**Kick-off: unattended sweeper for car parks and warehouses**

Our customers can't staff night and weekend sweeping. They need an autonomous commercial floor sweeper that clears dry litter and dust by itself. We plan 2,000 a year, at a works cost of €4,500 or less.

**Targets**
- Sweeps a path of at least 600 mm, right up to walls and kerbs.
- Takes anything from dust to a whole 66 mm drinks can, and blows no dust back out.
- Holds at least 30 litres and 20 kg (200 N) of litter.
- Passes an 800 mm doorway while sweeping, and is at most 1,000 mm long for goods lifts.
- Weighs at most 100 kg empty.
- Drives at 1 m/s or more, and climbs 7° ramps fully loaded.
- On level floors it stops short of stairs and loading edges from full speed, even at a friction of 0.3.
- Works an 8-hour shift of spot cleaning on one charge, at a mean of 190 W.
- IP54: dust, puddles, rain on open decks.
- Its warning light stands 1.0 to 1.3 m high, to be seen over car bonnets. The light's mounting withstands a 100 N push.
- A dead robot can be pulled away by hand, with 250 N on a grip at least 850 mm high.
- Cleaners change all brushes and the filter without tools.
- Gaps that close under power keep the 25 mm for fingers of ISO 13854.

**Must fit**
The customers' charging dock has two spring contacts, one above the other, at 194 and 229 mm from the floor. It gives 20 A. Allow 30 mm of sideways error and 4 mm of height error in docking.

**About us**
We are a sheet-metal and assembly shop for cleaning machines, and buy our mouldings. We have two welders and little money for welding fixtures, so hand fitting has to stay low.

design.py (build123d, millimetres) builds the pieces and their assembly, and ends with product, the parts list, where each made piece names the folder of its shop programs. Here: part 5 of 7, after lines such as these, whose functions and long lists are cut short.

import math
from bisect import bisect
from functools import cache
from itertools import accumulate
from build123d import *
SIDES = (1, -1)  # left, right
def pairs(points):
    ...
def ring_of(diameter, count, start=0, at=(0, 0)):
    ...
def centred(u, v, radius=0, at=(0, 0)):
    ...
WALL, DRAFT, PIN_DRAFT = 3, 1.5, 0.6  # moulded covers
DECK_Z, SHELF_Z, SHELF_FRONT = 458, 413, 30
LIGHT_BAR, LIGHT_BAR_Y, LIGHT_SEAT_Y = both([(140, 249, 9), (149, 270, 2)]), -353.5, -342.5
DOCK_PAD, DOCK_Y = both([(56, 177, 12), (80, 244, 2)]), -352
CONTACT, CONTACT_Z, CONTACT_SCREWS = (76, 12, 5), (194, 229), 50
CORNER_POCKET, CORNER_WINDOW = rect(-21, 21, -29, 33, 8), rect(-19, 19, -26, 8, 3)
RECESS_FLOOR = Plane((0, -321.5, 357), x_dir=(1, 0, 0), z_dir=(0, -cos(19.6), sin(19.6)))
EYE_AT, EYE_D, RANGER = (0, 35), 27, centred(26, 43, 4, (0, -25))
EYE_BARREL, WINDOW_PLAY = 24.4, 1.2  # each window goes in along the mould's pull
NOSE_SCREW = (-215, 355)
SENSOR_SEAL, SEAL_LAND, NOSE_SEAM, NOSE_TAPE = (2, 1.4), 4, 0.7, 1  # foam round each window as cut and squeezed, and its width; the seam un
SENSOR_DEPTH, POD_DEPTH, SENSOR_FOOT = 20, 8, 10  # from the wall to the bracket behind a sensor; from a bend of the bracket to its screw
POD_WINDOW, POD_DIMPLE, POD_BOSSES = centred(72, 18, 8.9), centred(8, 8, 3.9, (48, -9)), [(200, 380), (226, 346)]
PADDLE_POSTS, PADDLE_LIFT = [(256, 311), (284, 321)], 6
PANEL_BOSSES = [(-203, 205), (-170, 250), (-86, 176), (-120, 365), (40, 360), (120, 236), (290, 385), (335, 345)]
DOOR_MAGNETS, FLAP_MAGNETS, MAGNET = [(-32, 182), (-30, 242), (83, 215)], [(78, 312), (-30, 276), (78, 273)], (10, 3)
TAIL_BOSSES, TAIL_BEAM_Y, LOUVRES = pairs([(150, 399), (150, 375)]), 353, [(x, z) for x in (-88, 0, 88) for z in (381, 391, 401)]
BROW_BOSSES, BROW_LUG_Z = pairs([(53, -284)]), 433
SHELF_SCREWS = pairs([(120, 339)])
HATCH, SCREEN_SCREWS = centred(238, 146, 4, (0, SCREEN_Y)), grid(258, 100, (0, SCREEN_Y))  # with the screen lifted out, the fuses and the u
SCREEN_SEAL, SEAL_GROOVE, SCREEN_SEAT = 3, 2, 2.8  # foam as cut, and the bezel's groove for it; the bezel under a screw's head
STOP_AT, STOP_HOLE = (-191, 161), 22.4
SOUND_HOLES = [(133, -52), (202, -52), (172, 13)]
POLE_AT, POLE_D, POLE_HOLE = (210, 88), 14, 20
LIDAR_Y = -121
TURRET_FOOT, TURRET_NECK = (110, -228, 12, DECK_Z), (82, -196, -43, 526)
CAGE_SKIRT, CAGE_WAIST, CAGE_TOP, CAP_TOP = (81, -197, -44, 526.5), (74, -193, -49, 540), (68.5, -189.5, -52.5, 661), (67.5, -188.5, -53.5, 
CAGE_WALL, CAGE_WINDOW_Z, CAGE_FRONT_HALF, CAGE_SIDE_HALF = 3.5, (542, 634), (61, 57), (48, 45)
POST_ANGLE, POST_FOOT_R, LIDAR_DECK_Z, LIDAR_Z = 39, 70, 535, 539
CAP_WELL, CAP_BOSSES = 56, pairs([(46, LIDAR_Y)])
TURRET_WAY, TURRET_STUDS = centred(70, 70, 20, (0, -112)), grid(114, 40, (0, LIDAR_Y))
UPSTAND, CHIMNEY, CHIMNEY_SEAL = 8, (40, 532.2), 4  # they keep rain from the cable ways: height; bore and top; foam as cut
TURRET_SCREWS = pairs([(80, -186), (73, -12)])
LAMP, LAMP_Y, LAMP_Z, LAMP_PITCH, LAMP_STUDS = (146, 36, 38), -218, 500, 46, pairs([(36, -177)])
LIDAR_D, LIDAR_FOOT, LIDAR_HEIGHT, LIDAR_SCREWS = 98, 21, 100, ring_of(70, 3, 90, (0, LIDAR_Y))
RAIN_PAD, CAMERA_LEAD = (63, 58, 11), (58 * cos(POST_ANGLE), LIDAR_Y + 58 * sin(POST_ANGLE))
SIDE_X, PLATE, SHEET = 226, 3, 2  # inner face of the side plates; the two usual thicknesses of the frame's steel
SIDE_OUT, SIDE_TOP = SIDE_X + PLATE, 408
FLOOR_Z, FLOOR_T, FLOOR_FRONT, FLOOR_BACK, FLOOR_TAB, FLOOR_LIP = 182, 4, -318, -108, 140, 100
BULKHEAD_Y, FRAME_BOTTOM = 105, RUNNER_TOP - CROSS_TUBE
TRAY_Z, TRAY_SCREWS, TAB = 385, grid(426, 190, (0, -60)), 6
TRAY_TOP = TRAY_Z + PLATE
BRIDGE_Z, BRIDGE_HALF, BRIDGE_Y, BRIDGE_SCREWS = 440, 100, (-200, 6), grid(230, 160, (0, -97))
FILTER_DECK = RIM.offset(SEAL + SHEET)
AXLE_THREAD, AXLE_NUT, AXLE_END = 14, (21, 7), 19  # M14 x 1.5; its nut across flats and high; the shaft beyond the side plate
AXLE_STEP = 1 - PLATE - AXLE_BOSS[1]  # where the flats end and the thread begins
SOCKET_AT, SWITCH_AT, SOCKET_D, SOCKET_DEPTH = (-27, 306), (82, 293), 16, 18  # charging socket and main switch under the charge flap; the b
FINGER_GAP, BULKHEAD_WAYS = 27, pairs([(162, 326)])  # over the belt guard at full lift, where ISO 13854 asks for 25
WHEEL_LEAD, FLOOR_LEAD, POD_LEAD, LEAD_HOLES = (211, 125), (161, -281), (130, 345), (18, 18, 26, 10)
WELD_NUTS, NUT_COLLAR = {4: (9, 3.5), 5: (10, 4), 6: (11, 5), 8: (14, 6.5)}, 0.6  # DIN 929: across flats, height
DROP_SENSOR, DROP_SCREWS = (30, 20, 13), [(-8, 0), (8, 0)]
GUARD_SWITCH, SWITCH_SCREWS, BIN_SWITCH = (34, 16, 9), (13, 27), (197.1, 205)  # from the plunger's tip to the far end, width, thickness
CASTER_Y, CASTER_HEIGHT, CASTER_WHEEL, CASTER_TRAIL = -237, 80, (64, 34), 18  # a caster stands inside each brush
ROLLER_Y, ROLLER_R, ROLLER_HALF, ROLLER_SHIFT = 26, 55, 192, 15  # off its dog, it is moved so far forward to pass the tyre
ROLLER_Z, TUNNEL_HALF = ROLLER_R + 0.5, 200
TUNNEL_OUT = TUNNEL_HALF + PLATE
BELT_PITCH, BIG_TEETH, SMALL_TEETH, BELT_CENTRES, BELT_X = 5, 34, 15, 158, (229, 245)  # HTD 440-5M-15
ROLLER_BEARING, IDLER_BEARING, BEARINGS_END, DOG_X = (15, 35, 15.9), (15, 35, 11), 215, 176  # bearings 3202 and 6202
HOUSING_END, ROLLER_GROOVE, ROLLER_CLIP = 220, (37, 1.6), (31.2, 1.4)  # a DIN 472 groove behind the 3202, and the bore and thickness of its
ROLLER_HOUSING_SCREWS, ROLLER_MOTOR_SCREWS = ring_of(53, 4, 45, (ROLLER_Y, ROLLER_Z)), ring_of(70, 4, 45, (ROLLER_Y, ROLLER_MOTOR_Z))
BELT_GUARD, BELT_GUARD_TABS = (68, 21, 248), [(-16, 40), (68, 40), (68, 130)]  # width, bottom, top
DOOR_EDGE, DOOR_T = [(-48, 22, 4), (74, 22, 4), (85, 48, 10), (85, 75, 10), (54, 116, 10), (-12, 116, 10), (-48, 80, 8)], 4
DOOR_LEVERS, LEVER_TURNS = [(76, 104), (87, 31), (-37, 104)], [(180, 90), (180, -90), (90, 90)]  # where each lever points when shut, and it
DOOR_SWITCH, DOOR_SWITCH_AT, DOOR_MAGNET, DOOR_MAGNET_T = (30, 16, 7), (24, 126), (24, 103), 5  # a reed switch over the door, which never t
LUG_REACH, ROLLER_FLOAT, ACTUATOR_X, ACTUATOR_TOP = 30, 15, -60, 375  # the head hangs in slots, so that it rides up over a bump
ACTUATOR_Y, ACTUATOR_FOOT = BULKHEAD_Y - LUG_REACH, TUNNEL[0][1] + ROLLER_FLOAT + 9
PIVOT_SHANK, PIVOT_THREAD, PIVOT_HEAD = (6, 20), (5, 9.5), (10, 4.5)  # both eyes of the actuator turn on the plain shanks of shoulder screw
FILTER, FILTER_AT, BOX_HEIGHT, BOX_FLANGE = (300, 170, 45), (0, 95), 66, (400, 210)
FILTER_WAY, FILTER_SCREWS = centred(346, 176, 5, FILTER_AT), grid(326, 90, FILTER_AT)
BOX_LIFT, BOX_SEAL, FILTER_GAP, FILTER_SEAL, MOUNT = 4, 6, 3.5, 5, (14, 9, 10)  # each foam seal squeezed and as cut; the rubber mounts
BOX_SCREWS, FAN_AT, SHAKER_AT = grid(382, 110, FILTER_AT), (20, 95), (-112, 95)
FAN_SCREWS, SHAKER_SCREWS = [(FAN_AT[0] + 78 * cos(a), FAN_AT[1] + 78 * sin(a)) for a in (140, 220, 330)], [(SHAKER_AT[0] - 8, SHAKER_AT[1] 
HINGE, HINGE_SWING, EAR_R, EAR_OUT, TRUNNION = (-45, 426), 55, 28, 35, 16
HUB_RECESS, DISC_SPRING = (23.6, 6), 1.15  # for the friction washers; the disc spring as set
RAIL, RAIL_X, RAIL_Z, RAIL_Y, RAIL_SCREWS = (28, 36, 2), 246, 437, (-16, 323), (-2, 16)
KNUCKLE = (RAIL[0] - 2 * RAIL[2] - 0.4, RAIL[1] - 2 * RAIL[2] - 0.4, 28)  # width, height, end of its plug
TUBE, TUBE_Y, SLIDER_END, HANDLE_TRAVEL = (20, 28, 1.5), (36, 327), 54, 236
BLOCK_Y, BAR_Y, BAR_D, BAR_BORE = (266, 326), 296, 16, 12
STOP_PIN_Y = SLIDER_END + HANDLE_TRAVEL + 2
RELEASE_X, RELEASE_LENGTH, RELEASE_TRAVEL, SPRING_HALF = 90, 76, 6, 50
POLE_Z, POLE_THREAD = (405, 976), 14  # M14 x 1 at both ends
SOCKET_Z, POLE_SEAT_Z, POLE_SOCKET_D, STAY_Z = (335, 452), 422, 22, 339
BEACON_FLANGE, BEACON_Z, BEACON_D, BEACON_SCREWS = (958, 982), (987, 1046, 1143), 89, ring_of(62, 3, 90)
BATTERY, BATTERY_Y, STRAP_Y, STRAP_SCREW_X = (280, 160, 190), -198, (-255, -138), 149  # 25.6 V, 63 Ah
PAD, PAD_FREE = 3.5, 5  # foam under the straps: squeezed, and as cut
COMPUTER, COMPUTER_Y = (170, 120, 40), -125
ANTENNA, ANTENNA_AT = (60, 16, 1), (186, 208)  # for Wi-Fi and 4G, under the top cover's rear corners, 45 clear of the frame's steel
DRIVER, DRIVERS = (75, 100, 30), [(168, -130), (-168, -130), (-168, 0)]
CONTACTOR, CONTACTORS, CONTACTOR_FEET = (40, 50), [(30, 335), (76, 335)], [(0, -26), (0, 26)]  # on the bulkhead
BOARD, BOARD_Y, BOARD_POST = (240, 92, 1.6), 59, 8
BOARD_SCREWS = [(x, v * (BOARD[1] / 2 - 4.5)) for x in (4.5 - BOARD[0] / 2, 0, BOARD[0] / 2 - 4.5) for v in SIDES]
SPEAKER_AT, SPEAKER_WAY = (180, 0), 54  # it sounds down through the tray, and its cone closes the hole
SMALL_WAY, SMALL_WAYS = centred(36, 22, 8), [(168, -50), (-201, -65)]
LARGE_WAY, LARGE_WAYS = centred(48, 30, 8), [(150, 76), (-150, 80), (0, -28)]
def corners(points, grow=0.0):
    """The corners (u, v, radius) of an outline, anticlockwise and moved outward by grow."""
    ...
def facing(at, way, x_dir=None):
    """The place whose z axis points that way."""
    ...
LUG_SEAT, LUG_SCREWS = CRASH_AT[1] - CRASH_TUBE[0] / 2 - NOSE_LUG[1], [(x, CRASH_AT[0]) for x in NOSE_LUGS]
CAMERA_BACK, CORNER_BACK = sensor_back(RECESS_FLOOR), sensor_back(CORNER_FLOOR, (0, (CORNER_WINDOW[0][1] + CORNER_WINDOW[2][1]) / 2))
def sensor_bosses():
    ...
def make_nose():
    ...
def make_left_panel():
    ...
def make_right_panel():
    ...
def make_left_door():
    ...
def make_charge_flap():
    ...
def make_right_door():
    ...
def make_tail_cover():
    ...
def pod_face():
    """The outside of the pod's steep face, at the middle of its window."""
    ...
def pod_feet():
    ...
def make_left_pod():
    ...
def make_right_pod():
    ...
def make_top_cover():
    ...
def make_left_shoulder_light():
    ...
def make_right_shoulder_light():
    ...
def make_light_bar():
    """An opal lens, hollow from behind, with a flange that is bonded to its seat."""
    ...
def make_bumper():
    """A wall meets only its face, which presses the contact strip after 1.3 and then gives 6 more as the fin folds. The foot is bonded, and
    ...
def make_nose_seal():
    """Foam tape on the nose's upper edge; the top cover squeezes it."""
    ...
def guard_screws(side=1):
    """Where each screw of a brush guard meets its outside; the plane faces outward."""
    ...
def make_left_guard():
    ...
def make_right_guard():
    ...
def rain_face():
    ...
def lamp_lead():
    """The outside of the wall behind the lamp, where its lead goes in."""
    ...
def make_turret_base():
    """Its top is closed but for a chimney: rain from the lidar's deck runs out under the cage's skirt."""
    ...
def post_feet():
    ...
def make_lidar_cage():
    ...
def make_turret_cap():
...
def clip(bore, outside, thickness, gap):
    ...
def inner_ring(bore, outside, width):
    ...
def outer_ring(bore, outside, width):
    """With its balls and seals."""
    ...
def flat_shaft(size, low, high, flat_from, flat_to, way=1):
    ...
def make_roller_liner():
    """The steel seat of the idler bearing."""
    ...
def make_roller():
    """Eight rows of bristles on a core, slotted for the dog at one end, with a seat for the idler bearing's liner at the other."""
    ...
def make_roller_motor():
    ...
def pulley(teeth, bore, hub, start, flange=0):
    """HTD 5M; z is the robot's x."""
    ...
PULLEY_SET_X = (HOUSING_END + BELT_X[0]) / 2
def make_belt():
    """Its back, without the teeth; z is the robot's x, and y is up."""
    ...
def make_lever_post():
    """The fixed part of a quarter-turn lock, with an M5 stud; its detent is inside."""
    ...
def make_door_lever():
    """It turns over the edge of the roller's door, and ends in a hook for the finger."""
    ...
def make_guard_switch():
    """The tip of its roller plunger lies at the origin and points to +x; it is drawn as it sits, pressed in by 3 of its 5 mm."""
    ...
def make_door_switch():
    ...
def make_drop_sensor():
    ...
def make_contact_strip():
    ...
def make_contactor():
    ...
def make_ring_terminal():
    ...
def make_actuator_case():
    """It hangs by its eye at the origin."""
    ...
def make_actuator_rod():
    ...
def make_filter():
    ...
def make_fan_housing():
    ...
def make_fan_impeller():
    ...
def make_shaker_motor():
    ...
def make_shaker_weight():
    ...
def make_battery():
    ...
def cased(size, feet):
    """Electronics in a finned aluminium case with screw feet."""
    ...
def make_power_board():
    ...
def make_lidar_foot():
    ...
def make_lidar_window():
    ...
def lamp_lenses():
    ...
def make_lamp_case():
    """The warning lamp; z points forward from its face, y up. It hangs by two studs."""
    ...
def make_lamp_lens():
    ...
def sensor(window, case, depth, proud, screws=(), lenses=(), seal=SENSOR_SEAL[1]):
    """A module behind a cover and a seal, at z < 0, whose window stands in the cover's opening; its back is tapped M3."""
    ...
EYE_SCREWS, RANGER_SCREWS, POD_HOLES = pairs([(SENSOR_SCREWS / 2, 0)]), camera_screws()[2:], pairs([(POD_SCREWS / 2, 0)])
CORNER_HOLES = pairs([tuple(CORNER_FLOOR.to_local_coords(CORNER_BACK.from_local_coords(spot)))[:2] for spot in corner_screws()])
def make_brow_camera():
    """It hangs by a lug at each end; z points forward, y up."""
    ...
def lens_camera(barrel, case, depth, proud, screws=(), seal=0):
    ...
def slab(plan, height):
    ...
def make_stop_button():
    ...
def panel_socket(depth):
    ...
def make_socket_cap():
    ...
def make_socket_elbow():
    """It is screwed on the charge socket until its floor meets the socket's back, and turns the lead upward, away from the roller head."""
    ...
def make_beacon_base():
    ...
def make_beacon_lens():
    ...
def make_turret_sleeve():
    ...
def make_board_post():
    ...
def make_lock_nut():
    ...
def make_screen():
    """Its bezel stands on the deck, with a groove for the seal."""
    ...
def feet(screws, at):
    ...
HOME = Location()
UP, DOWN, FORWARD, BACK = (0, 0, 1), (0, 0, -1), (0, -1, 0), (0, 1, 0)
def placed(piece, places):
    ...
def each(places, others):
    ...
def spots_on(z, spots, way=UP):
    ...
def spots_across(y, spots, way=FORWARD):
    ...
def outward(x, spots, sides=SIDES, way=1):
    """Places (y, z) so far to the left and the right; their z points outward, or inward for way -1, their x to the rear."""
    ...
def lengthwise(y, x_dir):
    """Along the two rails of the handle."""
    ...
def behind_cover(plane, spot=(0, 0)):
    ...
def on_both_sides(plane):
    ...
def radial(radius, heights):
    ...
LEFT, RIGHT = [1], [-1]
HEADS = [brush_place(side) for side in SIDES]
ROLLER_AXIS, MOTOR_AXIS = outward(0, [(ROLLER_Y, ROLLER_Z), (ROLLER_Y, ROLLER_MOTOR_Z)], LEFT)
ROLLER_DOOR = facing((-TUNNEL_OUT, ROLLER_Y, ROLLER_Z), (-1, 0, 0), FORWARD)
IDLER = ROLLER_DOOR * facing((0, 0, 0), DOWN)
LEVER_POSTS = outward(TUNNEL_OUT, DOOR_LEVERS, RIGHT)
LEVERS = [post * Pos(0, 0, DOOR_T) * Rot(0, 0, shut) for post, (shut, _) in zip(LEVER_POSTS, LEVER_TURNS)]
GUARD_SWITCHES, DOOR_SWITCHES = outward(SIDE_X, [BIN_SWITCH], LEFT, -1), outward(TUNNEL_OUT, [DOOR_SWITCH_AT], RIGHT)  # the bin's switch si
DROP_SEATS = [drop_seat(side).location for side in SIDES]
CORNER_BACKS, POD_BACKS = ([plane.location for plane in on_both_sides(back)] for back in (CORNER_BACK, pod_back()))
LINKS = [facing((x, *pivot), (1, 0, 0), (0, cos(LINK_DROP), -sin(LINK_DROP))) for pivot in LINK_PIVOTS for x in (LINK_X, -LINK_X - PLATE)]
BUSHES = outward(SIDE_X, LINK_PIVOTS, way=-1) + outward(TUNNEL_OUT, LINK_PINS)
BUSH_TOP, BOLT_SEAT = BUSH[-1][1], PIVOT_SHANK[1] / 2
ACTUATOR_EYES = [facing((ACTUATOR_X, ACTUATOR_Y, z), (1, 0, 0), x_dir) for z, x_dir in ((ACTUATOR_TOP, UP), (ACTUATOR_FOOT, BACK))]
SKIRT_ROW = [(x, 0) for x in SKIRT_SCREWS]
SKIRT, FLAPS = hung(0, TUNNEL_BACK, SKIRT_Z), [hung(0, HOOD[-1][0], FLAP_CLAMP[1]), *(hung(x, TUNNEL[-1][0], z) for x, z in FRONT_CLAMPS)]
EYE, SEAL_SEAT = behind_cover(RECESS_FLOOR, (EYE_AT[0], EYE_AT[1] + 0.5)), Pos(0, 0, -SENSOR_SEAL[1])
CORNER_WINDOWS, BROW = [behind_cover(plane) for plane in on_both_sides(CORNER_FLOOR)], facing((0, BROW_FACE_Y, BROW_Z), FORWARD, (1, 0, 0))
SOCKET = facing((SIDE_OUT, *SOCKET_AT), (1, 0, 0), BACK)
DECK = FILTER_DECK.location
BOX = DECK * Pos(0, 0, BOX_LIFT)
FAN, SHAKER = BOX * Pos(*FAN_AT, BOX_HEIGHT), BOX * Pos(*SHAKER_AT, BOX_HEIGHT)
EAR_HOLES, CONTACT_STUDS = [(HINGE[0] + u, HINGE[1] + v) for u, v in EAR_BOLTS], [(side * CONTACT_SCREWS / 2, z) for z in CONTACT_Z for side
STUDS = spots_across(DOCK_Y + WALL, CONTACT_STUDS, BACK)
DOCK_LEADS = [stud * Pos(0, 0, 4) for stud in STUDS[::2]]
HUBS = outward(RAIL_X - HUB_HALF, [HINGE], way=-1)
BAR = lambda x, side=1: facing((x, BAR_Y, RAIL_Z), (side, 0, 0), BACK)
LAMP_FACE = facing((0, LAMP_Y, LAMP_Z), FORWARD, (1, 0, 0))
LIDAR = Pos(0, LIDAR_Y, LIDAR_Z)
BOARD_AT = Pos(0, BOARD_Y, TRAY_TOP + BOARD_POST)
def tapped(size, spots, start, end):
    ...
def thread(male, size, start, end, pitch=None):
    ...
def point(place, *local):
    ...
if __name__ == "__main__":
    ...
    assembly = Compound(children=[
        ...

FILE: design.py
        *placed(weld_nut(4), each([SKIRT], spots_on(-SHEET, SKIRT_ROW, DOWN))),  # Skirt nut
        *placed(button_screw(4, 12), each([SKIRT], spots_on(2 + SHEET, SKIRT_ROW))),  # Skirt screw
        *placed(make_link(), LINKS),  # Link
        LINKS[3] * Pos(22, 0, PLATE) * make_torsion_tube(),  # Torsion tube-1
        *placed(make_link_bush(), BUSHES),  # Link bush
        *placed(round_tube(12, 6.4, 1.6), each(BUSHES, [Pos(0, 0, BUSH_TOP)])),  # Link washer
        *placed(weld_nut(6), each(BUSHES, spots_on(-PLATE, [(0, 0)], DOWN))),  # Link nut
        *placed(button_screw(6, 25), each(BUSHES, [Pos(0, 0, BUSH_TOP + 1.6)])),  # Link screw
        Pos(ACTUATOR_X, ACTUATOR_Y, ACTUATOR_TOP) * make_actuator_case(),  # Actuator case-1
        Pos(ACTUATOR_X, ACTUATOR_Y, ACTUATOR_FOOT) * make_actuator_rod(),  # Actuator rod-1
        *placed(make_shoulder_screw(), each(ACTUATOR_EYES, [Pos(0, 0, BOLT_SEAT)])),  # Actuator bolt
        *placed(make_lock_nut(), each(ACTUATOR_EYES, spots_on(-BOLT_SEAT, [(0, 0)], DOWN))),  # Actuator nut
        ROLLER_AXIS * make_roller_housing(),  # Roller housing-1
        *placed(button_screw(4, 8), outward(TUNNEL_OUT, ROLLER_HOUSING_SCREWS, LEFT)),  # Roller housing screw
        ROLLER_AXIS * Pos(0, 0, ROLLER_BEARING_X) * inner_ring(*ROLLER_BEARING),  # Roller inner ring-1
        ROLLER_AXIS * Pos(0, 0, ROLLER_BEARING_X) * outer_ring(*ROLLER_BEARING),  # Roller outer ring-1
        ROLLER_AXIS * Pos(0, 0, BEARINGS_END) * clip(ROLLER_CLIP[0], ROLLER_GROOVE[0], ROLLER_CLIP[1], 3),  # Roller clip-1
        ROLLER_AXIS * make_roller_shaft(),  # Roller shaft-1
        ROLLER_AXIS * radial(-16, [DOG_X])[0] * dowel(6, 32),  # Dog pin-1
        ROLLER_AXIS * make_roller(),  # Roller-1
        ROLLER_AXIS * Pos(0, 0, -ROLLER_HALF) * make_roller_liner(),  # Roller liner-1
        ROLLER_AXIS * pulley(BIG_TEETH, 12, 26, BEARINGS_END),  # Roller pulley-1
        MOTOR_AXIS * pulley(SMALL_TEETH, 10, 20, HOUSING_END, 28),  # Motor pulley-1
        MOTOR_AXIS * radial(4.5 + 6, [PULLEY_SET_X])[0] * set_screw(4, 6),  # Pulley set screw-1
        ROLLER_AXIS * radial(6.1 + 6, [PULLEY_SET_X])[0] * round_part([(0, -8), (1.25, -8), (1.25, -6), (2, -6), (2, 0), (0, 0)]),  # Pulley dog screw-1
        ROLLER_AXIS * make_belt(),  # Belt-1
        MOTOR_AXIS * Pos(0, 0, TUNNEL_HALF) * make_roller_motor(),  # Roller motor-1
        MOTOR_AXIS * Pos(0, 0, TUNNEL_HALF) * flat_shaft(10, -30, 45, 20, 45),  # Roller motor shaft-1
        *placed(button_screw(5, 12), outward(TUNNEL_OUT, ROLLER_MOTOR_SCREWS, LEFT)),  # Roller motor screw
        HOME * make_belt_guard(),  # Belt guard-1
        *placed(button_screw(3, 6), outward(TUNNEL_OUT + WALL, BELT_GUARD_TABS, LEFT)),  # Belt guard screw
        ROLLER_DOOR * make_roller_door(),  # Roller door-1
        IDLER * make_idler_stub(),  # Idler stub-1
        ROLLER_DOOR * Pos(0, 0, DOOR_T) * button_screw(8, 16),  # Idler screw-1
        IDLER * Pos(0, 0, IDLER_SEAT) * inner_ring(*IDLER_BEARING),  # Idler inner ring-1
        IDLER * Pos(0, 0, IDLER_SEAT) * outer_ring(*IDLER_BEARING),  # Idler outer ring-1
        *placed(make_lever_post(), LEVER_POSTS),  # Lever post
        *placed(make_door_lever(), LEVERS),  # Door lever
        *placed(weld_nut(5), outward(TUNNEL_HALF, DOOR_LEVERS, RIGHT, -1)),  # Lever nut
        *placed(make_guard_switch(), GUARD_SWITCHES),  # Guard switch
        *placed(button_screw(3, 12), each(GUARD_SWITCHES, spots_on(GUARD_SWITCH[2], [(-reach, 0) for reach in SWITCH_SCREWS]))),  # Switch screw
        DOOR_SWITCHES[0] * make_door_switch(),  # Door switch-1
        *placed(button_screw(3, 10), outward(TUNNEL_OUT + DOOR_SWITCH[2], door_switch_screws(), RIGHT)),  # Door switch screw
        outward(TUNNEL_OUT + DOOR_T, [DOOR_MAGNET], RIGHT)[0] * magnet(MAGNET[0], DOOR_MAGNET_T),  # Door magnet-1
        BOX * Pos(*FILTER_AT) * make_filter(),  # Filter-1
        BOX * make_filter_box(),  # Filter box-1
        DECK * make_box_seal(),  # Box seal-1
        BOX * Pos(*FILTER_AT, FILTER[2] + FILTER_GAP - FILTER_SEAL) * make_filter_seal(),  # Filter seal-1
        *placed(make_filter_strap(), [BOX * Pos(side * FILTER_SCREWS[0][0], FILTER_AT[1]) * Rot(0, 0, 90 - 90 * side) for side in SIDES]),  # Filter strap
        *placed(insert(), each([BOX], spots_on(0, FILTER_SCREWS))),  # Box insert
        *placed(round_part([(0, -10), (2, -10, 0.4), (2, 0), (4, 0), (4, 6), (8, 6, 0.4), (8, 9.5, 0.4), (0, 9.5)]), each([BOX], spots_on(-SHEET, FILTER_SCREWS, DOWN))),  # Thumb screw
        *placed(make_box_mount(), each([DECK], spots_on(0, BOX_SCREWS))),  # Box mount
        *placed(button_screw(4, 16), each([DECK], spots_on(MOUNT[2], BOX_SCREWS))),  # Filter box screw
        FAN * make_fan_housing(),  # Fan housing-1
        FAN * make_fan_impeller(),  # Fan impeller-1
        SHAKER * make_shaker_motor(),  # Shaker motor-1
        SHAKER * make_shaker_weight(),  # Shaker weight-1
        *placed(tapping_screw(13), each([BOX], spots_on(BOX_HEIGHT + 3, FAN_SCREWS) + spots_on(BOX_HEIGHT + 4, SHAKER_SCREWS))),  # Fan screw
        HOME * make_bin(),  # Bin-1
        HOME * make_left_bin_grip(),  # Left bin grip-1
        HOME * make_right_bin_grip(),  # Right bin grip-1
        Pos(BOLT_X, 0, 0) * make_latch_bolt(),  # Latch bolt-1
        HOME * make_latch_paddle(),  # Latch paddle-1
        *placed(tapping_screw(16), outward(BOLT_X - PLATE, PADDLE_POSTS, LEFT, -1)),  # Paddle screw
        Pos(0, BATTERY_Y, FLOOR_Z + FLOOR_T) * make_battery(),  # Battery-1
        *placed(make_battery_strap(), spots_on(FLOOR_Z + FLOOR_T, [(0, y) for y in STRAP_Y])),  # Battery strap
        *placed(make_battery_pad(), spots_on(FLOOR_Z + FLOOR_T + BATTERY[2] + PAD, [(0, y) for y in STRAP_Y])),  # Battery pad
        *placed(button_screw(4, 6), spots_on(FLOOR_Z + FLOOR_T + SHEET, pairs([(STRAP_SCREW_X, y) for y in STRAP_Y]))),  # Strap screw
        Pos(0, 0, TRAY_Z) * make_tray(),  # Tray-1
        Pos(*POLE_AT) * make_pole_socket(),  # Pole socket-1
        HOME * make_turret_bridge(),  # Turret bridge-1
        *placed(edge_trim(SMALL_WAY), spots_on(TRAY_Z, SMALL_WAYS)),  # Small trim
        *placed(edge_trim(LARGE_WAY), spots_on(TRAY_Z, LARGE_WAYS) + spots_across(BULKHEAD_Y, BULKHEAD_WAYS, BACK)),  # Large trim
        *placed(button_screw(5, 10), spots_on(TRAY_TOP, TRAY_SCREWS)),  # Tray screw
        *placed(button_screw(4, 10), spots_on(TRAY_TOP + SHEET, BRIDGE_SCREWS)),  # Bridge screw
        Pos(0, COMPUTER_Y, TRAY_TOP) * cased(COMPUTER, feet(computer_screws(), (0, COMPUTER_Y))),  # Computer-1
        *placed(slab(centred(*ANTENNA[:2], 2), ANTENNA[2]), spots_on(DECK_Z - WALL, pairs([ANTENNA_AT]), DOWN)),  # Antenna
        *placed(cased(DRIVER, feet(driver_screws()[:2], DRIVERS[0])), spots_on(TRAY_TOP, DRIVERS)),  # Motor driver
        *placed(button_screw(3, 6), spots_on(TRAY_TOP + 2, driver_screws() + computer_screws())),  # Case screw
        *placed(make_board_post(), each([BOARD_AT], spots_on(-BOARD_POST, BOARD_SCREWS))),  # Board post
        BOARD_AT * make_power_board(),  # Power board-1
        *placed(button_screw(3, 6), each([BOARD_AT], spots_on(BOARD[2], BOARD_SCREWS))),  # Board screw
        Pos(*SPEAKER_AT, TRAY_TOP) * round_part([(0, 8), (10, 10), (28, 0), (33, 0), (33, 4), (22, 16), (22, 32), (0, 32)]),  # Speaker-1
        *placed(slab(centred(8, 30, 2), 28), spots_on(TRAY_TOP, pairs([(218, -182)]))),  # Shoulder LED
        SOCKET * panel_socket(SOCKET_DEPTH),  # Charge socket-1
        SOCKET * make_socket_cap(),  # Socket cap-1
        SOCKET * make_socket_elbow(),  # Socket elbow-1
        outward(SIDE_OUT, [SWITCH_AT], LEFT)[0] * panel_socket(SOCKET_DEPTH),  # Main switch-1
        outward(SIDE_OUT, [SWITCH_AT], RIGHT)[0] * panel_socket(SOCKET_DEPTH),  # Brake release-1
        *placed(hexagon_post(19, SOCKET_D, 4), outward(SIDE_X, [SOCKET_AT, SWITCH_AT], LEFT, -1) + outward(SIDE_X, [SWITCH_AT], RIGHT, -1)),  # Panel nut

        *placed(make_contactor(), spots_across(BULKHEAD_Y, CONTACTORS)),  # Contactor
        *placed(button_screw(4, 6), spots_across(BULKHEAD_Y - 3, contactor_screws())),  # Contactor screw
        *placed(make_drop_sensor(), DROP_SEATS),  # Drop sensor
        *placed(button_screw(3, 16), each(DROP_SEATS, spots_on(DROP_SENSOR[2], DROP_SCREWS))),  # Drop screw
        HOME * make_nose(),  # Nose-1
        HOME * make_left_panel(),  # Left panel-1
        HOME * make_right_panel(),  # Right panel-1
        HOME * make_left_door(),  # Left door-1
        HOME * make_charge_flap(),  # Charge flap-1
        HOME * make_right_door(),  # Right door-1
        HOME * make_tail_cover(),  # Tail cover-1
        HOME * make_top_cover(),  # Top cover-1
        HOME * make_left_guard(),  # Left guard-1
        HOME * make_right_guard(),  # Right guard-1
        HOME * make_left_pod(),  # Left pod-1
        HOME * make_right_pod(),  # Right pod-1
        HOME * make_light_bar(),  # Light bar-1
        HOME * make_left_shoulder_light(),  # Left shoulder light-1
        HOME * make_right_shoulder_light(),  # Right shoulder light-1
        HOME * make_bumper(),  # Bumper-1
        HOME * make_nose_seal(),  # Nose seal-1
        HOME * make_contact_strip(),  # Contact strip-1
        *placed(make_dock_contact(), spots_across(DOCK_Y, [(0, z) for z in CONTACT_Z])),  # Dock contact
        *placed(set_screw(4, 12), spots_across(DOCK_Y, CONTACT_STUDS)),  # Contact stud
        *placed(round_tube(9, 4.3, 0.8), STUDS),  # Contact washer
        *placed(hexagon_post(7, 4, 3.2), each(STUDS + DOCK_LEADS, [Pos(0, 0, 0.8)])),  # Contact nut
        *placed(make_ring_terminal(), DOCK_LEADS),  # Ring terminal
        spots_across(LIGHT_SEAT_Y + 2, [(0, 260.5)], BACK)[0] * slab(centred(270, 23, 2), 1.6),  # Light bar LED-1
        EYE * lens_camera(EYE_BARREL, EYE_BARREL + 2 * SEAL_LAND, SENSOR_DEPTH, 8, EYE_SCREWS, SENSOR_SEAL[1]),  # Nose camera-1
        EYE * SEAL_SEAT * make_camera_seal(),  # Camera seal-1
        behind_cover(RECESS_FLOOR) * sensor(corners(RANGER, -WINDOW_PLAY), corners(RANGER, 3), SENSOR_DEPTH, 3.5, RANGER_SCREWS),  # Nose ranger-1
        behind_cover(RECESS_FLOOR) * SEAL_SEAT * make_ranger_seal(),  # Ranger seal-1
        *placed(sensor(corners(CORNER_WINDOW, -WINDOW_PLAY), corners(CORNER_WINDOW, 3), SENSOR_DEPTH, 3, CORNER_HOLES), CORNER_WINDOWS),  # Corner sensor
        *placed(make_corner_seal(), each(CORNER_WINDOWS, [SEAL_SEAT])),  # Corner seal
        CAMERA_BACK.location * make_camera_bracket(),  # Camera bracket-1
        *placed(make_corner_bracket(), CORNER_BACKS),  # Corner bracket
        *placed(button_screw(3, 6), each([CAMERA_BACK.location], spots_on(-SHEET, camera_screws(), DOWN)) + each(CORNER_BACKS, spots_on(-SHEET, corner_screws(), DOWN))),  # Sensor screw
        *placed(tapping_screw(13), [facing(foot + Vector(0, SHEET, 0), BACK) for foot in sensor_bosses()]),  # Bracket screw
        BROW * make_brow_camera(),  # Brow camera-1
        BROW * SEAL_SEAT * make_brow_seal(),  # Brow seal-1
        *placed(tapping_screw(13), spots_on(BROW_LUG_Z - 2, BROW_BOSSES, DOWN)),  # Brow screw
        *placed(sensor(corners(POD_WINDOW, -1.5), corners(POD_WINDOW, 1), POD_DEPTH, 2.8, POD_HOLES, [(k * 12, 0) for k in (-2, 0, 2)], 0), [behind_cover(plane) for plane in on_both_sides(pod_face())]),  # Pod camera
        *placed(make_pod_bracket(), POD_BACKS),  # Pod bracket
        *placed(button_screw(3, 6), each(POD_BACKS, spots_on(-SHEET, POD_HOLES, DOWN))),  # Pod camera screw
        *placed(tapping_screw(13), [facing(point(back, *foot), (-side, 0, 0)) for back, side in zip(POD_BACKS, SIDES) for foot in pod_feet()]),  # Pod bracket screw
        *placed(button_screw(5, 30), spots_on(LUG_SEAT, LUG_SCREWS, DOWN)),  # Nose boss screw
        *placed(button_screw(4, 10), outward(SIDE_OUT + 3, [NOSE_SCREW])),  # Nose screw
        *placed(insert(), outward(SIDE_OUT, PANEL_BOSSES)),  # Panel insert
        *placed(button_screw(4, 10), outward(SIDE_X, PANEL_BOSSES, way=-1)),  # Panel screw
        *placed(tapping_screw(16, 4.8), outward(SIDE_X, POD_BOSSES, way=-1)),  # Pod screw
        *placed(tapping_screw(16), spots_across(TAIL_BEAM_Y - SHEET, TAIL_BOSSES)),  # Tail screw
        *placed(button_screw(4, 10), spots_on(SHELF_Z, SHELF_SCREWS)),  # Shelf screw
        *placed(button_screw(4, 10), [plane.location for side in SIDES for plane in guard_screws(side)]),  # Guard screw
        *placed(magnet(*MAGNET), outward(SIDE_OUT, DOOR_MAGNETS + FLAP_MAGNETS)),  # Magnet
        Pos(0, 0, DECK_Z) * make_screen(),  # Screen-1
        Pos(0, 0, DECK_Z) * make_screen_seal(),  # Screen seal-1
        *placed(round_part([(1.5, -6), (2, -6), (2, 0), (1.5, 0)]), spots_on(DECK_Z, SCREEN_SCREWS)),  # Screen insert
        *placed(button_screw(3, 8), spots_on(DECK_Z + SCREEN_SEAT, SCREEN_SCREWS)),  # Screen screw
        *placed(round_part([(0, -0.3), (8, -0.3), (8, 0), (0, 0)]), spots_on(DECK_Z - WALL, SOUND_HOLES)),  # Vent patch
        Pos(*POLE_AT, DECK_Z - WALL) * grommet(POLE_HOLE, WALL, POLE_D),  # Pole grommet-1
        Pos(*STOP_AT, DECK_Z) * make_stop_button(),  # Stop button-1
        Pos(*STOP_AT, DECK_Z - WALL - 5) * hexagon_post(27, 22, 5),  # Button nut-1
        HOME * make_turret_base(),  # Turret base-1
        *placed(round_tube(8, 4.1, 1), spots_on(DECK_Z + WALL, TURRET_SCREWS)),  # Turret washer
        *placed(button_screw(4, 30), spots_on(DECK_Z + WALL + 1, TURRET_SCREWS)),  # Turret screw
        *placed(grommet(LEAD_HOLES[3], WALL, 3), [Pos(*CAMERA_LEAD, TURRET_NECK[3] - WALL), behind_cover(lamp_lead())]),  # Turret grommet
        Pos(0, LIDAR_Y, LIDAR_DECK_Z - CHIMNEY_SEAL) * make_chimney_seal(),  # Chimney seal-1
        Pos(0, 0, LIDAR_DECK_Z) * make_lidar_deck(),  # Lidar deck-1
        Pos(*CAMERA_LEAD, LIDAR_DECK_Z) * grommet(LEAD_HOLES[3], LIDAR_Z - LIDAR_DECK_Z),  # Lidar grommet-1
        *placed(make_turret_sleeve(), spots_on(TURRET_NECK[3] - WALL, TURRET_STUDS)),  # Turret sleeve
        *placed(button_screw(4, 16), spots_on(TURRET_NECK[3] - WALL, TURRET_STUDS, DOWN)),  # Lidar deck screw
        HOME * make_lidar_cage(),  # Lidar cage-1
        *placed(button_screw(3, 10), spots_on(LIDAR_DECK_Z, post_feet(), DOWN)),  # Cage screw
        LIDAR * make_lidar_seal(),  # Lidar seal-1
        LIDAR * make_lidar_foot(),  # Lidar foot-1
        LIDAR * make_lidar_window(),  # Lidar window-1
        *placed(button_screw(4, 10), spots_on(LIDAR_DECK_Z, LIDAR_SCREWS, DOWN)),  # Lidar screw
        LAMP_FACE * make_lamp_case(),  # Lamp case-1
        *placed(make_lamp_lens(), each([LAMP_FACE], spots_on(0, lamp_lenses()))),  # Lamp lens
        *placed(button_screw(4, 10), spots_on(LIDAR_Z, LAMP_STUDS)),  # Lamp screw
        rain_face().location * slab(centred(*RAIN_PAD), 1.6),  # Rain pad-1
        HOME * make_turret_cap(),  # Turret cap-1
        *placed(tapping_screw(13), spots_on(CAGE_TOP[3] - CAGE_WALL, CAP_BOSSES, DOWN)),  # Cap screw
        Pos(0, LIDAR_Y, CAP_TOP[3] - 10.5) * lens_camera(20, 28, 12, 8),  # Ceiling camera-1
        Pos(*POLE_AT, POLE_Z[0]) * make_pole(),  # Pole-1
        HOME * make_pole_foot(),  # Pole foot-1
        Pos(*POLE_AT) * make_beacon_flange(),  # Beacon flange-1
        Pos(*POLE_AT) * make_beacon_base(),  # Beacon base-1
        Pos(*POLE_AT) * make_beacon_lens(),  # Beacon lens-1
        *placed(button_screw(4, 12), each([Pos(*POLE_AT)], spots_on(BEACON_FLANGE[1] - 4, BEACON_SCREWS, DOWN))),  # Beacon screw
        *placed(make_handle_ear(), [facing((side * SIDE_OUT, *HINGE), UP, (side, 0, 0)) for side in SIDES]),  # Handle ear
        *placed(round_tube(16, 8.4, 1.6), outward(SIDE_OUT + 4, EAR_HOLES)),  # Ear washer
        *placed(button_screw(8, 16), outward(SIDE_OUT + 5.6, EAR_HOLES)),  # Ear bolt
        *placed(make_handle_knuckle(), [facing((side * RAIL_X - KNUCKLE[0] / 2, *HINGE), (1, 0, 0), BACK) for side in SIDES]),  # Handle knuckle
        *placed(round_part([(8.04, 0), (11.5, 0), (11.5, 1), (9.025, 1), (9.025, 12), (8.04, 12)]), outward(SIDE_OUT + THRUST_X, [HINGE], way=-1)),  # Hinge bush
        *placed(round_tube(23, 16.2, 1), HUBS),  # Friction washer
        *placed(round_part([(4.1, DISC_SPRING - 1), (10, 0), (10, 1), (4.1, DISC_SPRING)]), each(HUBS, [Pos(0, 0, 1)])),  # Disc spring
        *placed(button_screw(8, 16), each(HUBS, [Pos(0, 0, 1 + DISC_SPRING)])),  # Hinge screw
        lengthwise(RAIL_Y[0], lambda side: -1)[0] * make_left_rail(),  # Left rail-1
        lengthwise(RAIL_Y[0], lambda side: -1)[1] * make_right_rail(),  # Right rail-1
        *placed(button_screw(4, 10), spots_on(RAIL_Z + RAIL[1] / 2, pairs([(RAIL_X, y) for y in RAIL_SCREWS]))),  # Rail screw
        *placed(make_handle_block(), lengthwise(BAR_Y, lambda side: -side)),  # Handle block
        *placed(round_tube(9, 4.3, 0.8), outward(RAIL_X + RAIL[0] / 2 + 3.5, [(STOP_PIN_Y, RAIL_Z)])),  # Stop washer
        *placed(round_part([(0, -8), (2.02, -8, 0.3), (2.02, 0), (3.5, 0), (3.5, 0.8), (1.8, 2.5), (0, 2.5)]), outward(RAIL_X + RAIL[0] / 2 + 4.3, [(STOP_PIN_Y, RAIL_Z)])),  # Stop pin
        BAR(-BAR_HALF) * make_cross_bar(),  # Cross bar-1
        *placed(make_latch_rod(), [BAR(0, side) for side in SIDES]),  # Latch rod
        BAR(-SPRING_HALF) * make_latch_spring(),  # Latch spring-1
        *placed(make_handle_release(), [BAR(side * RELEASE_X) for side in SIDES]),  # Handle release
        *placed(dowel(4, 22), spots_across(BAR_Y - 11, pairs([(RELEASE_X, RAIL_Z)]), BACK)),  # Release pin
        *placed(make_handle_tube(), lengthwise(TUBE_Y[0], lambda side: -side)),  # Handle tube
        *placed(make_tube_slider(), lengthwise(TUBE_Y[0], lambda side: -side)),  # Tube slider
        HOME * make_handle_grip(),  # Handle grip-1
    ])

    HANDS = ((1, 1, "left"), (2, -1, "right"))
    PLUS, MINUS, NORMAL, BRUSH_UP = (1, 0, 0), (-1, 0, 0), FILTER_DECK.z_dir, HEADS[0].z_axis.direction
    LEVERS_OPEN = {f"Door lever-{k}": list((lever * Rot(0, 0, turn) * Pos(16, 0, 0)).position - (lever * Pos(16, 0, 0)).position) for k, (lever, (_, turn)) in enumerate(zip(LEVERS, LEVER_TURNS), 1)}
    product = {
        "name": "Autonomous floor sweeper",
        "yearly": 2000,
        "pieces": {
            "Side plate": {"folder": "side_plate", "material": "mild steel S235", "finish": "#232325 paint"},
            "Floor": {"folder": "floor", "material": "mild steel S235", "finish": "#232325 paint"},
            "Bulkhead": {"folder": "bulkhead", "material": "mild steel S235", "finish": "#232325 paint"},
            "Tail beam": {"folder": "tail_beam", "material": "mild steel S235", "finish": "#232325 paint"},
            "Filter deck": {"folder": "filter_deck", "material": "mild steel S235", "finish": "#232325 paint"},
            "Cross tube": {"folder": "cross_tube", "material": "mild steel S235", "finish": "#232325 paint"},
            "Runner": {"folder": "runner", "material": "mild steel S235", "finish": "#232325 paint"},
            "Tray tab": {"folder": "tray_tab", "material": "mild steel S235", "finish": "#232325 paint"},
            "Lug": {"folder": "lug", "material": "mild steel S235", "finish": "#232325 paint"},
            "Slotted lug": {"folder": "slotted_lug", "material": "mild steel S235", "finish": "#232325 paint"},
            "Crash tube": {"folder": "crash_tube", "material": "mild steel S235", "finish": "#232325 paint"},
            "Crash stay": {"folder": "crash_stay", "material": "mild steel S235", "finish": "#232325 paint"},
            "Drop bracket": {"folder": "drop_bracket", "material": "mild steel S235", "finish": "#232325 paint"},
            "Lift plate": {"folder": "lift_plate", "material": "mild steel S235", "finish": "#232325 paint"},
            "Inner hanger": {"folder": "inner_hanger", "material": "mild steel S235", "finish": "#232325 paint"},
            "Outer hanger": {"folder": "outer_hanger", "material": "mild steel S235", "finish": "#232325 paint"},
            "Column": {"folder": "column", "material": "structural steel S355", "finish": "#232325 paint"},
            "Column box": {"folder": "column_box", "material": "mild steel S235", "finish": "#232325 paint"},
            "Column bush": {"bought": "flanged plain bearing 18 x 20 x 12, bronze with a PTFE lining", "finish": "bronze", "material": "phosphor bronze", "grams": 7},
            "Caster strut": {"folder": "caster_strut", "material": "steel C45", "finish": "zinc steel", "threads": tapped(12, [(0, 0)], CASTER_HEIGHT, CASTER_HEIGHT + 25)},
            "Strut spring": {"folder": "strut_spring", "material": "spring steel", "finish": "blackened steel"},
            "Strut pin": {"bought": "slotted spring pin ISO 8752 6 x 28", "finish": "blackened steel", "material": "spring steel", "grams": 4},
            "Battery stop": {"folder": "battery_stop", "material": "galvanised steel DX51D", "finish": "zinc steel"},
            "Battery stop screw": {"bought": "ISO7380 M5x8 with a nylon locking patch"},
            "Pole stay": {"folder": "pole_stay", "material": "mild steel S235", "finish": "#232325 paint"},
            "Frame nut": {"bought": "weld nut DIN 929 M4", "finish": "#232325 paint", "material": "steel", "grams": 1.2, "threads": [thread(False, 4, (0, 0, -NUT_COLLAR), (0, 0, WELD_NUTS[4][1]))]},
            "Ear nut": {"bought": "weld nut DIN 929 M8", "finish": "#232325 paint", "material": "steel", "grams": 5, "threads": [thread(False, 8, (0, 0, -NUT_COLLAR), (0, 0, WELD_NUTS[8][1]))]},
            "Crash nut": {"bought": "weld nut DIN 929 M5", "finish": "#232325 paint", "material": "steel", "grams": 1.7, "threads": [thread(False, 5, (0, 0, -NUT_COLLAR), (0, 0, WELD_NUTS[5][1]))]},
            "Deck grommet": {"bought": "grommet for an 18 mm hole", "grams": 1, "finish": "black rubber", "material": "rubber EPDM"},
            "Floor grommet": {"bought": "grommet for an 18 mm hole", "grams": 1, "finish": "black rubber", "material": "rubber EPDM"},
            "Side grommet": {"bought": "grommet for a 26 mm hole", "grams": 2, "finish": "black rubber", "material": "rubber EPDM"},
            "Throat seal": {"folder": "throat_seal", "material": "foam", "finish": "black foam"},
            "Deck seal": {"folder": "deck_seal", "material": "foam", "finish": "black foam"},
            "Inlet seal": {"folder": "inlet_seal", "material": "foam", "finish": "black foam"},
            "Fan duct": {"folder": "fan_duct", "material": "foam", "finish": "black foam"},
            "Bay seal": {"folder": "bay_seal", "material": "foam", "finish": "black foam"},
            "Axle hub": {"folder": "axle_hub", "material": "steel C45", "finish": "zinc steel"},
            "Axle bolt": {"bought": "ISO7380 M6x10 with a nylon locking patch"},
            "Axle nut": {"bought": "thin hexagon nut ISO 8675 M14 x 1.5, with a locking patch", "finish": "zinc steel", "material": "steel", "grams": 13, "threads": [thread(False, AXLE_THREAD, (0, 0, 0), (0, 0, AXLE_NUT[1]), 1.5)]},
            "Hub stator": {"bought": "6.5 inch brushless hub motor 24 V 250 W with encoder and spring brake", "grams": 1900, "finish": "steel", "material": "steel", "threads": [thread(True, AXLE_THREAD, (0, 0, -PLATE - AXLE_END), (0, 0, AXLE_STEP), 1.5)]},
            "Hub inner ring": {"bought": "6.5 inch brushless hub motor 24 V 250 W with encoder and spring brake", "grams": 12, "finish": "steel", "material": "steel"},
            "Hub outer ring": {"bought": "6.5 inch brushless hub motor 24 V 250 W with encoder and spring brake", "grams": 27, "finish": "steel", "material": "steel"},
            "Hub rotor": {"bought": "6.5 inch brushless hub motor 24 V 250 W with encoder and spring brake", "grams": 1150, "finish": "#2a2a2c paint", "material": "aluminium"},
            "Hub cap": {"bought": "6.5 inch brushless hub motor 24 V 250 W with encoder and spring brake", "grams": 210, "finish": "#6d6f75 paint", "material": "aluminium"},
            "Hub cap screw": {"bought": "6.5 inch brushless hub motor 24 V 250 W with encoder and spring brake", "grams": 1.3, "material": "steel", "finish": "blackened steel"},
            "Tyre": {"bought": "6.5 inch brushless hub motor 24 V 250 W with encoder and spring brake", "grams": 640, "finish": "#2b2b2d rubber", "material": "rubber"},
            "Caster stem": {"bought": "swivel caster 64 x 34, polyurethane, 80 kg, M12 stem", "grams": 70, "finish": "zinc steel", "material": "steel", "threads": [thread(True, 12, (0, 0, CASTER_HEIGHT), (0, 0, CASTER_HEIGHT + 20))]},
            "Caster fork": {"bought": "swivel caster 64 x 34, polyurethane, 80 kg, M12 stem", "grams": 150, "finish": "#232325 paint", "material": "steel"},
            "Caster wheel": {"bought": "swivel caster 64 x 34, polyurethane, 80 kg, M12 stem", "grams": 130, "finish": "#2b2b2d plastic", "material": "polyurethane"},
            "Side brush": {"bought": "half of a split side brush 350 mm, nylon bristles, with three steel drive studs", "grams": 200, "finish": "#1d1d1f plastic", "material": "PA6"},
            "Brush stud": {"bought": "half of a split side brush 350 mm, nylon bristles, with three steel drive studs", "grams": 10, "finish": "zinc steel", "material": "steel"},
            "Brush magnet": {"bought": "MAGNET 12x5"},
            "Brush drum": {"folder": "brush_drum", "material": "PA6-GF30", "finish": "#1d1d1f plastic"},
            "Drum screw": {"bought": "ISO7380 M4x12"},
            "Brush spindle": {"folder": "brush_spindle", "material": "steel C45", "finish": "blackened steel"},
            "Brush inner ring": {"bought": "ball bearing 6810-2RS C3", "grams": 20, "finish": "steel", "material": "steel"},
            "Brush outer ring": {"bought": "ball bearing 6810-2RS C3", "grams": 32, "finish": "steel", "material": "steel"},
            "Spindle clip": {"bought": "two-turn spiral circlip without lugs, 50 mm shaft, 57.2 x 1.9", "grams": 10, "material": "spring steel", "flexible": True, "finish": "blackened steel"},
            "Brush housing": {"folder": "brush_housing", "material": "aluminium 6061-T6", "finish": "aluminium"},
            "Brush arm": {"folder": "brush_arm", "material": "mild steel S235", "finish": "#232325 paint"},
            "Housing screw": {"bought": "ISO7380 M4x12 with a nylon locking patch"},
            "Housing dowel": {"bought": "ISO2338 4x10"},
            "Gear case": {"folder": "gear_case", "material": "PA6-GF30", "finish": "#1d1d1f plastic"},
            "Gear lid": {"folder": "gear_lid", "material": "galvanised steel DX51D", "finish": "zinc steel"},
            "Gear seal": {"folder": "gear_seal", "material": "felt", "finish": "grey felt"},
            "Gear case screw": {"bought": "ISO7380 M4x35"},
            "Gear lid screw": {"bought": "ISO7380 M4x6"},
            "Arm sleeve": {"folder": "arm_sleeve", "material": "mild steel S235", "finish": "#232325 paint"},
            "Arm bush": {"bought": "flanged plain bearing 8 x 10 x 10", "finish": "#1d1d1f plastic", "material": "acetal (POM)", "grams": 0.5},
            "Arm pin": {"folder": "arm_pin", "material": "free-cutting steel 11SMnPb30", "finish": "zinc steel"},
            "Arm clip": {"bought": "DIN6799 6"},
            "Brush motor": {"bought": "brushless motor 24 V 40 W with Hall sensors and planetary gearbox 8 to 1", "grams": 720, "finish": "#2a2a2c paint", "material": "steel", "threads": tapped(4, ring_of(35, 4, 45), 0, 8)},
            "Brush motor shaft": {"bought": "brushless motor 24 V 40 W with Hall sensors and planetary gearbox 8 to 1", "grams": 20, "finish": "steel", "material": "steel"},
            "Brush motor screw": {"bought": "ISO7380 M4x10 with a nylon locking patch"},
            "Brush pinion": {"folder": "brush_pinion", "material": "steel C45", "finish": "blackened steel"},
            "Pinion set screw": {"bought": "ISO4026 M4x6"},
            "Lift motor": {"bought": "motor 24 V 10 W with self-locking worm gearbox, 5 rpm, and an absolute encoder on its output", "grams": 190, "finish": "zinc steel", "material": "steel"},
            "Lift motor shaft": {"bought": "motor 24 V 10 W with self-locking worm gearbox, 5 rpm, and an absolute encoder on its output", "grams": 7, "finish": "steel", "material": "steel"},
            "Lift motor screw": {"bought": "ISO7380 M3x25"},
            "Lift crank": {"folder": "lift_crank", "material": "free-cutting steel 11SMnPb30", "finish": "zinc steel"},
            "Crank pin": {"bought": "ISO2338 5x20"},
            "Crank set screw": {"bought": "ISO4026 M4x10"},
            "Drive side": {"folder": "drive_side", "material": "mild steel S235", "finish": "#232325 paint"},
            "Idler side": {"folder": "idler_side", "material": "mild steel S235", "finish": "#232325 paint"},
            "Tunnel": {"folder": "tunnel", "material": "mild steel S235", "finish": "#232325 paint"},
            "Tunnel back": {"folder": "tunnel_back", "material": "mild steel S235", "finish": "#232325 paint"},
            "Litter hood": {"folder": "litter_hood", "material": "mild steel S235", "finish": "#232325 paint"},
            "Hood cheek": {"folder": "hood_cheek", "material": "mild steel S235", "finish": "#232325 paint"},
            "Litter flap": {"folder": "litter_flap", "material": "rubber NR", "finish": "black rubber"},
            "Front skirt": {"folder": "front_skirt", "material": "rubber NR", "finish": "black rubber"},
            "Cheek skirt": {"folder": "cheek_skirt", "material": "rubber NR", "finish": "black rubber"},
            "Drive skirt": {"folder": "drive_skirt", "material": "rubber NR", "finish": "black rubber"},
            "Door skirt": {"folder": "door_skirt", "material": "rubber NR", "finish": "black rubber"},
            "Front clamp": {"folder": "front_clamp", "material": "galvanised steel DX51D", "finish": "zinc steel"},
            "Side clamp": {"folder": "side_clamp", "material": "galvanised steel DX51D", "finish": "zinc steel"},
            "Front clamp screw": {"bought": "ISO7380 M4x8"},
            "Cheek washer": {"bought": "ISO7089 M4"},
            "Cheek screw": {"bought": "ISO7380 M4x8"},
            "Side clamp screw": {"bought": "ISO7380 M4x10"},
            "Rear skirt": {"folder": "rear_skirt", "material": "rubber NR", "finish": "black rubber"},
            "Skirt strip": {"folder": "skirt_strip", "material": "mild steel S235", "finish": "#232325 paint"},
            "Skirt nut": {"bought": "weld nut DIN 929 M4", "finish": "#232325 paint", "material": "steel", "grams": 1.2, "threads": [thread(False, 4, (0, 0, -NUT_COLLAR), (0, 0, WELD_NUTS[4][1]))]},
            "Skirt screw": {"bought": "ISO7380 M4x12"},
            "Link": {"folder": "link", "material": "mild steel S235", "finish": "#232325 paint"},
            "Torsion tube": {"folder": "torsion_tube", "material": "mild steel S235", "finish": "#232325 paint"},
            "Link bush": {"folder": "link_bush", "material": "sintered bronze", "finish": "bronze"},
            "Link washer": {"bought": "ISO7089 M6"},

            "Link nut": {"bought": "weld nut DIN 929 M6", "finish": "#232325 paint", "material": "steel", "grams": 2.6, "threads": [thread(False, 6, (0, 0, -NUT_COLLAR), (0, 0, WELD_NUTS[6][1]))]},
            "Link screw": {"bought": "ISO7380 M6x25"},
            "Actuator case": {"bought": "linear actuator 24 V 300 N, 60 mm stroke, self-locking, with end switches and a potentiometer", "grams": 520, "finish": "aluminium", "material": "aluminium"},
            "Actuator rod": {"bought": "linear actuator 24 V 300 N, 60 mm stroke, self-locking, with end switches and a potentiometer", "grams": 90, "finish": "steel", "material": "steel"},
            "Actuator bolt": {"bought": "shoulder screw ISO 7379 6 x 20, M5", "finish": "blackened steel", "material": "steel", "grams": 8, "threads": [thread(True, PIVOT_THREAD[0], (0, 0, -PIVOT_SHANK[1]), (0, 0, -PIVOT_SHANK[1] - PIVOT_THREAD[1]))]},
            "Actuator nut": {"bought": "ISO7040 M5"},
            "Roller housing": {"folder": "roller_housing", "material": "aluminium 6061-T6", "finish": "aluminium"},
            "Roller housing screw": {"bought": "ISO7380 M4x8 with a nylon locking patch"},
            "Roller inner ring": {"bought": "double-row ball bearing 3202-2RS", "grams": 24, "finish": "steel", "material": "steel"},
            "Roller outer ring": {"bought": "double-row ball bearing 3202-2RS", "grams": 42, "finish": "steel", "material": "steel"},
            "Roller clip": {"bought": "two-turn spiral circlip without lugs, 35 mm bore, 31.2 x 1.4", "grams": 3, "material": "spring steel", "flexible": True, "finish": "blackened steel"},
            "Roller shaft": {"folder": "roller_shaft", "material": "steel C45", "finish": "blackened steel"},
            "Dog pin": {"bought": "ISO2338 6x32"},
            "Roller": {"bought": "roller brush 110 x 384, nylon bristles, with a steel seat for a 35 mm bearing", "grams": 900, "finish": "#1d1d1f plastic", "material": "PA6"},
            "Roller liner": {"bought": "roller brush 110 x 384, nylon bristles, with a steel seat for a 35 mm bearing", "grams": 30, "finish": "zinc steel", "material": "steel"},
            "Roller pulley": {"bought": "timing pulley HTD 34-5M-15, bore 12", "finish": "aluminium", "material": "aluminium", "grams": 95, "threads": [thread(False, 4, (6, 0, PULLEY_SET_X), (13, 0, PULLEY_SET_X))]},
            "Motor pulley": {"bought": "timing pulley HTD 15-5M-15 with flanges, bore 10", "finish": "aluminium", "material": "aluminium", "grams": 18, "threads": [thread(False, 4, (5, 0, PULLEY_SET_X), (10, 0, PULLEY_SET_X))]},
            "Pulley set screw": {"bought": "ISO4026 M4x6"},
            "Pulley dog screw": {"bought": "set screw with dog point, DIN 915 M4 x 8", "finish": "blackened steel", "material": "steel", "grams": 0.5, "threads": [thread(True, 4, (0, 0, 0), (0, 0, -6))]},
            "Belt": {"bought": "timing belt HTD 440-5M-15", "finish": "black rubber", "material": "rubber", "grams": 25},
            "Roller motor": {"bought": "brushless motor 24 V 200 W, 1.1 N m at 1750 rpm, with Hall sensors", "grams": 1700, "finish": "#2a2a2c paint", "material": "steel", "threads": tapped(5, ring_of(70, 4, 45), 0, -10)},
            "Roller motor shaft": {"bought": "brushless motor 24 V 200 W, 1.1 N m at 1750 rpm, with Hall sensors", "grams": 45, "finish": "steel", "material": "steel"},
            "Roller motor screw": {"bought": "ISO7380 M5x12 with a nylon locking patch"},
            "Belt guard": {"folder": "belt_guard", "material": "PC-ABS", "finish": "#26272b plastic"},
            "Belt guard screw": {"bought": "ISO7380 M3x6", "finish": "blackened steel"},
            "Roller door": {"folder": "roller_door", "material": "PA6-GF30", "finish": "#26272b plastic"},
            "Idler stub": {"folder": "idler_stub", "material": "free-cutting steel 11SMnPb30", "finish": "zinc steel"},
            "Idler screw": {"bought": "ISO7380 M8x16", "finish": "blackened steel"},
            "Idler inner ring": {"bought": "ball bearing 6202-2RS", "grams": 16, "finish": "steel", "material": "steel"},
            "Idler outer ring": {"bought": "ball bearing 6202-2RS", "grams": 29, "finish": "steel", "material": "steel"},
            "Lever post": {"bought": "quarter-turn latch lever with detent, M5 stud", "finish": "zinc steel", "material": "steel", "grams": 6, "threads": [thread(True, 5, (0, 0, 0), (0, 0, -7))]},
            "Door lever": {"bought": "quarter-turn latch lever with detent, M5 stud", "finish": "#7fb52f plastic", "material": "PA6-GF30", "grams": 3},
            "Lever nut": {"bought": "weld nut DIN 929 M5", "finish": "#232325 paint", "material": "steel", "grams": 1.7, "threads": [thread(False, 5, (0, 0, -NUT_COLLAR), (0, 0, WELD_NUTS[5][1]))]},
            "Guard switch": {"bought": "sealed roller plunger switch, 5 mm travel, 30 V 3 A, closed when pressed", "finish": "#1d1d1f plastic", "material": "PA6", "grams": 10},
            "Switch screw": {"bought": "ISO7380 M3x12"},
            "Door switch": {"bought": "sealed reed switch, 30 V 1 A, closed while a magnet is within 20 mm", "finish": "#1d1d1f plastic", "material": "PA6", "grams": 6},
            "Door switch screw": {"bought": "ISO7380 M3x10"},
            "Door magnet": {"bought": "neodymium disc magnet 10 x 5, magnetised across its diameter", "finish": "nickel", "material": "steel", "grams": 3},
            "Filter": {"bought": "pleated polyester panel filter 300 x 170 x 45", "finish": "#e8e6dc plastic", "material": "PET", "grams": 450},
            "Filter box": {"folder": "filter_box", "material": "PA6-GF30", "finish": "#26272b plastic"},
            "Box seal": {"folder": "box_seal", "material": "foam", "finish": "black foam"},
            "Filter seal": {"folder": "filter_seal", "material": "foam", "finish": "black foam"},
            "Filter strap": {"folder": "filter_strap", "material": "galvanised steel DX51D", "finish": "zinc steel"},
            "Box insert": {"bought": "knurled brass insert M4 x 8.2, set in hot", "finish": "brass", "material": "brass", "grams": 1, "threads": tapped(4, [(0, 0)], 0, 8.2)},
            "Thumb screw": {"bought": "knurled thumb screw DIN 464 M4 x 10, with a nylon locking patch", "finish": "zinc steel", "material": "steel", "grams": 8, "threads": [thread(True, 4, (0, 0, 0), (0, 0, -10))]},
            "Box mount": {"bought": "vibration grommet 14 x 10, 10 N/mm, with a flanged steel sleeve for M4", "grams": 3, "finish": "black rubber", "material": "rubber EPDM"},
            "Filter box screw": {"bought": "ISO7380 M4x16"},
            "Fan housing": {"bought": "centrifugal fan with brushless motor 24 V 90 W", "finish": "#1d1d1f plastic", "material": "PA6", "grams": 520},
            "Fan impeller": {"bought": "centrifugal fan with brushless motor 24 V 90 W", "finish": "#1d1d1f plastic", "material": "PA6", "grams": 130},
            "Shaker motor": {"bought": "vibration motor 24 V 15 W, 137 N at 3000 rpm", "finish": "zinc steel", "material": "steel", "grams": 230},
            "Shaker weight": {"bought": "vibration motor 24 V 15 W, 137 N at 3000 rpm", "finish": "brass", "material": "brass", "grams": 143},
            "Fan screw": {"bought": "TAPPING 4.2x13"},
            "Bin": {"folder": "bin", "material": "PP", "finish": "#44464e plastic"},
            "Left bin grip": {"folder": "left_bin_grip", "material": "PP", "finish": "#26272b plastic"},
            "Right bin grip": {"folder": "right_bin_grip", "material": "PP", "finish": "#26272b plastic"},
            "Latch bolt": {"folder": "latch_bolt", "material": "mild steel S235", "finish": "zinc steel"},
            "Latch paddle": {"folder": "latch_paddle", "material": "PA6", "finish": "#7fb52f plastic"},
            "Paddle screw": {"bought": "TAPPING 4.2x16"},
            "Battery": {"bought": "LiFePO4 battery pack 25.6 V 63 Ah with protection board, CAN, thermistor and 60 A fuse", "finish": "#2f4f7f plastic", "material": "ABS", "grams": 14700},
            "Battery strap": {"folder": "battery_strap", "material": "galvanised steel DX51D", "finish": "zinc steel"},
            "Battery pad": {"folder": "battery_pad", "material": "foam", "finish": "black foam"},
            "Strap screw": {"bought": "ISO7380 M4x6 with a nylon locking patch"},
            "Tray": {"folder": "tray", "material": "mild steel S235", "finish": "#232325 paint"},
            "Pole socket": {"folder": "pole_socket", "material": "mild steel S235", "finish": "#232325 paint", "threads": [thread(False, POLE_THREAD, (0, 0, POLE_SEAT_Z), (0, 0, POLE_Z[0] - 2), 1)]},
            "Turret bridge": {"folder": "turret_bridge", "material": "mild steel S235", "finish": "#232325 paint"},
            "Small trim": {"bought": "oblong grommet for a 36 x 22 mm hole", "grams": 2, "finish": "black rubber", "material": "rubber EPDM"},
            "Large trim": {"bought": "oblong grommet for a 48 x 30 mm hole", "grams": 2, "finish": "black rubber", "material": "rubber EPDM"},
            "Tray screw": {"bought": "ISO7380 M5x10 with a nylon locking patch"},
            "Bridge screw": {"bought": "ISO7380 M4x10"},
            "Computer": {"bought": "fanless computer 12 V 30 W with two processors, Wi-Fi and 4G", "finish": "#2a2a2c paint", "material": "aluminium", "grams": 950},
            "Antenna": {"bought": "self-adhesive antenna for Wi-Fi and 4G, 60 x 16, with a coaxial lead and an SMA plug", "finish": "#111214 plastic", "material": "FR4", "grams": 8},
            "Motor driver": {"bought": "two-channel brushless driver 24 V, 15 A a channel, 30 A peak, CAN", "finish": "#2a2a2c paint", "material": "aluminium", "grams": 330},
            "Case screw": {"bought": "ISO7380 M3x6 with a nylon locking patch"},
            "Board post": {"bought": "hexagon spacer M3 x 8, male and female", "finish": "brass", "material": "brass", "grams": 2, "threads": [thread(True, 3, (0, 0, 0), (0, 0, -5)), *tapped(3, [(0, 0)], BOARD_POST, 2)]},
            "Power board": {"folder": "power_board", "material": "FR4", "finish": "green plastic"},
            "Board screw": {"bought": "ISO7380 M3x6"},
            "Speaker": {"bought": "waterproof loudspeaker 66 mm, 8 ohm 5 W", "finish": "#1d1d1f plastic", "material": "steel", "grams": 120},
            "Shoulder LED": {"bought": "LED module 12 V 2 W", "finish": "white plastic", "material": "PC", "grams": 12},
            "Charge socket": {"bought": "panel socket 16 mm, 2 poles, 30 V 20 A", "finish": "#1d1d1f plastic", "material": "PA6", "grams": 25, "threads": [thread(True, SOCKET_D, (0, 0, 0), (0, 0, -SOCKET_DEPTH), 1)]},
            "Socket cap": {"bought": "rubber sealing cap for a 16 mm panel socket, IP67", "finish": "black rubber", "material": "rubber EPDM", "grams": 2},
            "Socket elbow": {"bought": "right-angle backshell M16 x 1 with a cable grip for 6 mm", "finish": "#1d1d1f plastic", "material": "PA6", "grams": 4, "threads": [thread(False, SOCKET_D, (0, 0, -12), (0, 0, -SOCKET_DEPTH), 1)]},
            "Main switch": {"bought": "latching push switch 16 mm, IP67, 30 V 10 A", "finish": "#1d1d1f plastic", "material": "PA6", "grams": 25, "threads": [thread(True, SOCKET_D, (0, 0, 0), (0, 0, -SOCKET_DEPTH), 1)]},
            "Brake release": {"bought": "latching push switch 16 mm, one opening and one closing contact, 30 V 3 A", "finish": "#1d1d1f plastic", "material": "PA6", "grams": 25, "threads": [thread(True, SOCKET_D, (0, 0, 0), (0, 0, -SOCKET_DEPTH), 1)]},
            "Contactor": {"bought": "sealed DC contactor 100 A, coil 24 V 3 W, with a mirror contact", "finish": "#1d1d1f plastic", "material": "PA6", "grams": 190},
            "Contactor screw": {"bought": "ISO7380 M4x6"},
            "Panel nut": {"bought": "panel nut M16 x 1", "finish": "nickel", "material": "brass", "grams": 4, "threads": [thread(False, SOCKET_D, (0, 0, 0), (0, 0, 4), 1)]},
            "Drop sensor": {"bought": "time-of-flight drop sensor, 2 degree beam, range 2 m, 100 Hz, 5 V 0.3 W", "finish": "#1d1d1f plastic", "material": "ABS", "grams": 8},
            "Drop screw": {"bought": "ISO7380 M3x16"},
            "Nose": {"folder": "nose", "material": "PC-ABS", "finish": "#44464e plastic"},
            "Left panel": {"folder": "left_panel", "material": "PC-ABS", "finish": "#44464e plastic"},
            "Right panel": {"folder": "right_panel", "material": "PC-ABS", "finish": "#44464e plastic"},
            "Left door": {"folder": "left_door", "material": "PC-ABS", "finish": "#44464e plastic"},
            "Charge flap": {"folder": "charge_flap", "material": "PC-ABS", "finish": "#44464e plastic"},
            "Right door": {"folder": "right_door", "material": "PC-ABS", "finish": "#44464e plastic"},
            "Tail cover": {"folder": "tail_cover", "material": "PC-ABS", "finish": "#44464e plastic"},
            "Top cover": {"folder": "top_cover", "material": "PC-ABS", "finish": "#44464e plastic"},
            "Left guard": {"folder": "left_guard", "material": "PC-ABS", "finish": "#44464e plastic"},
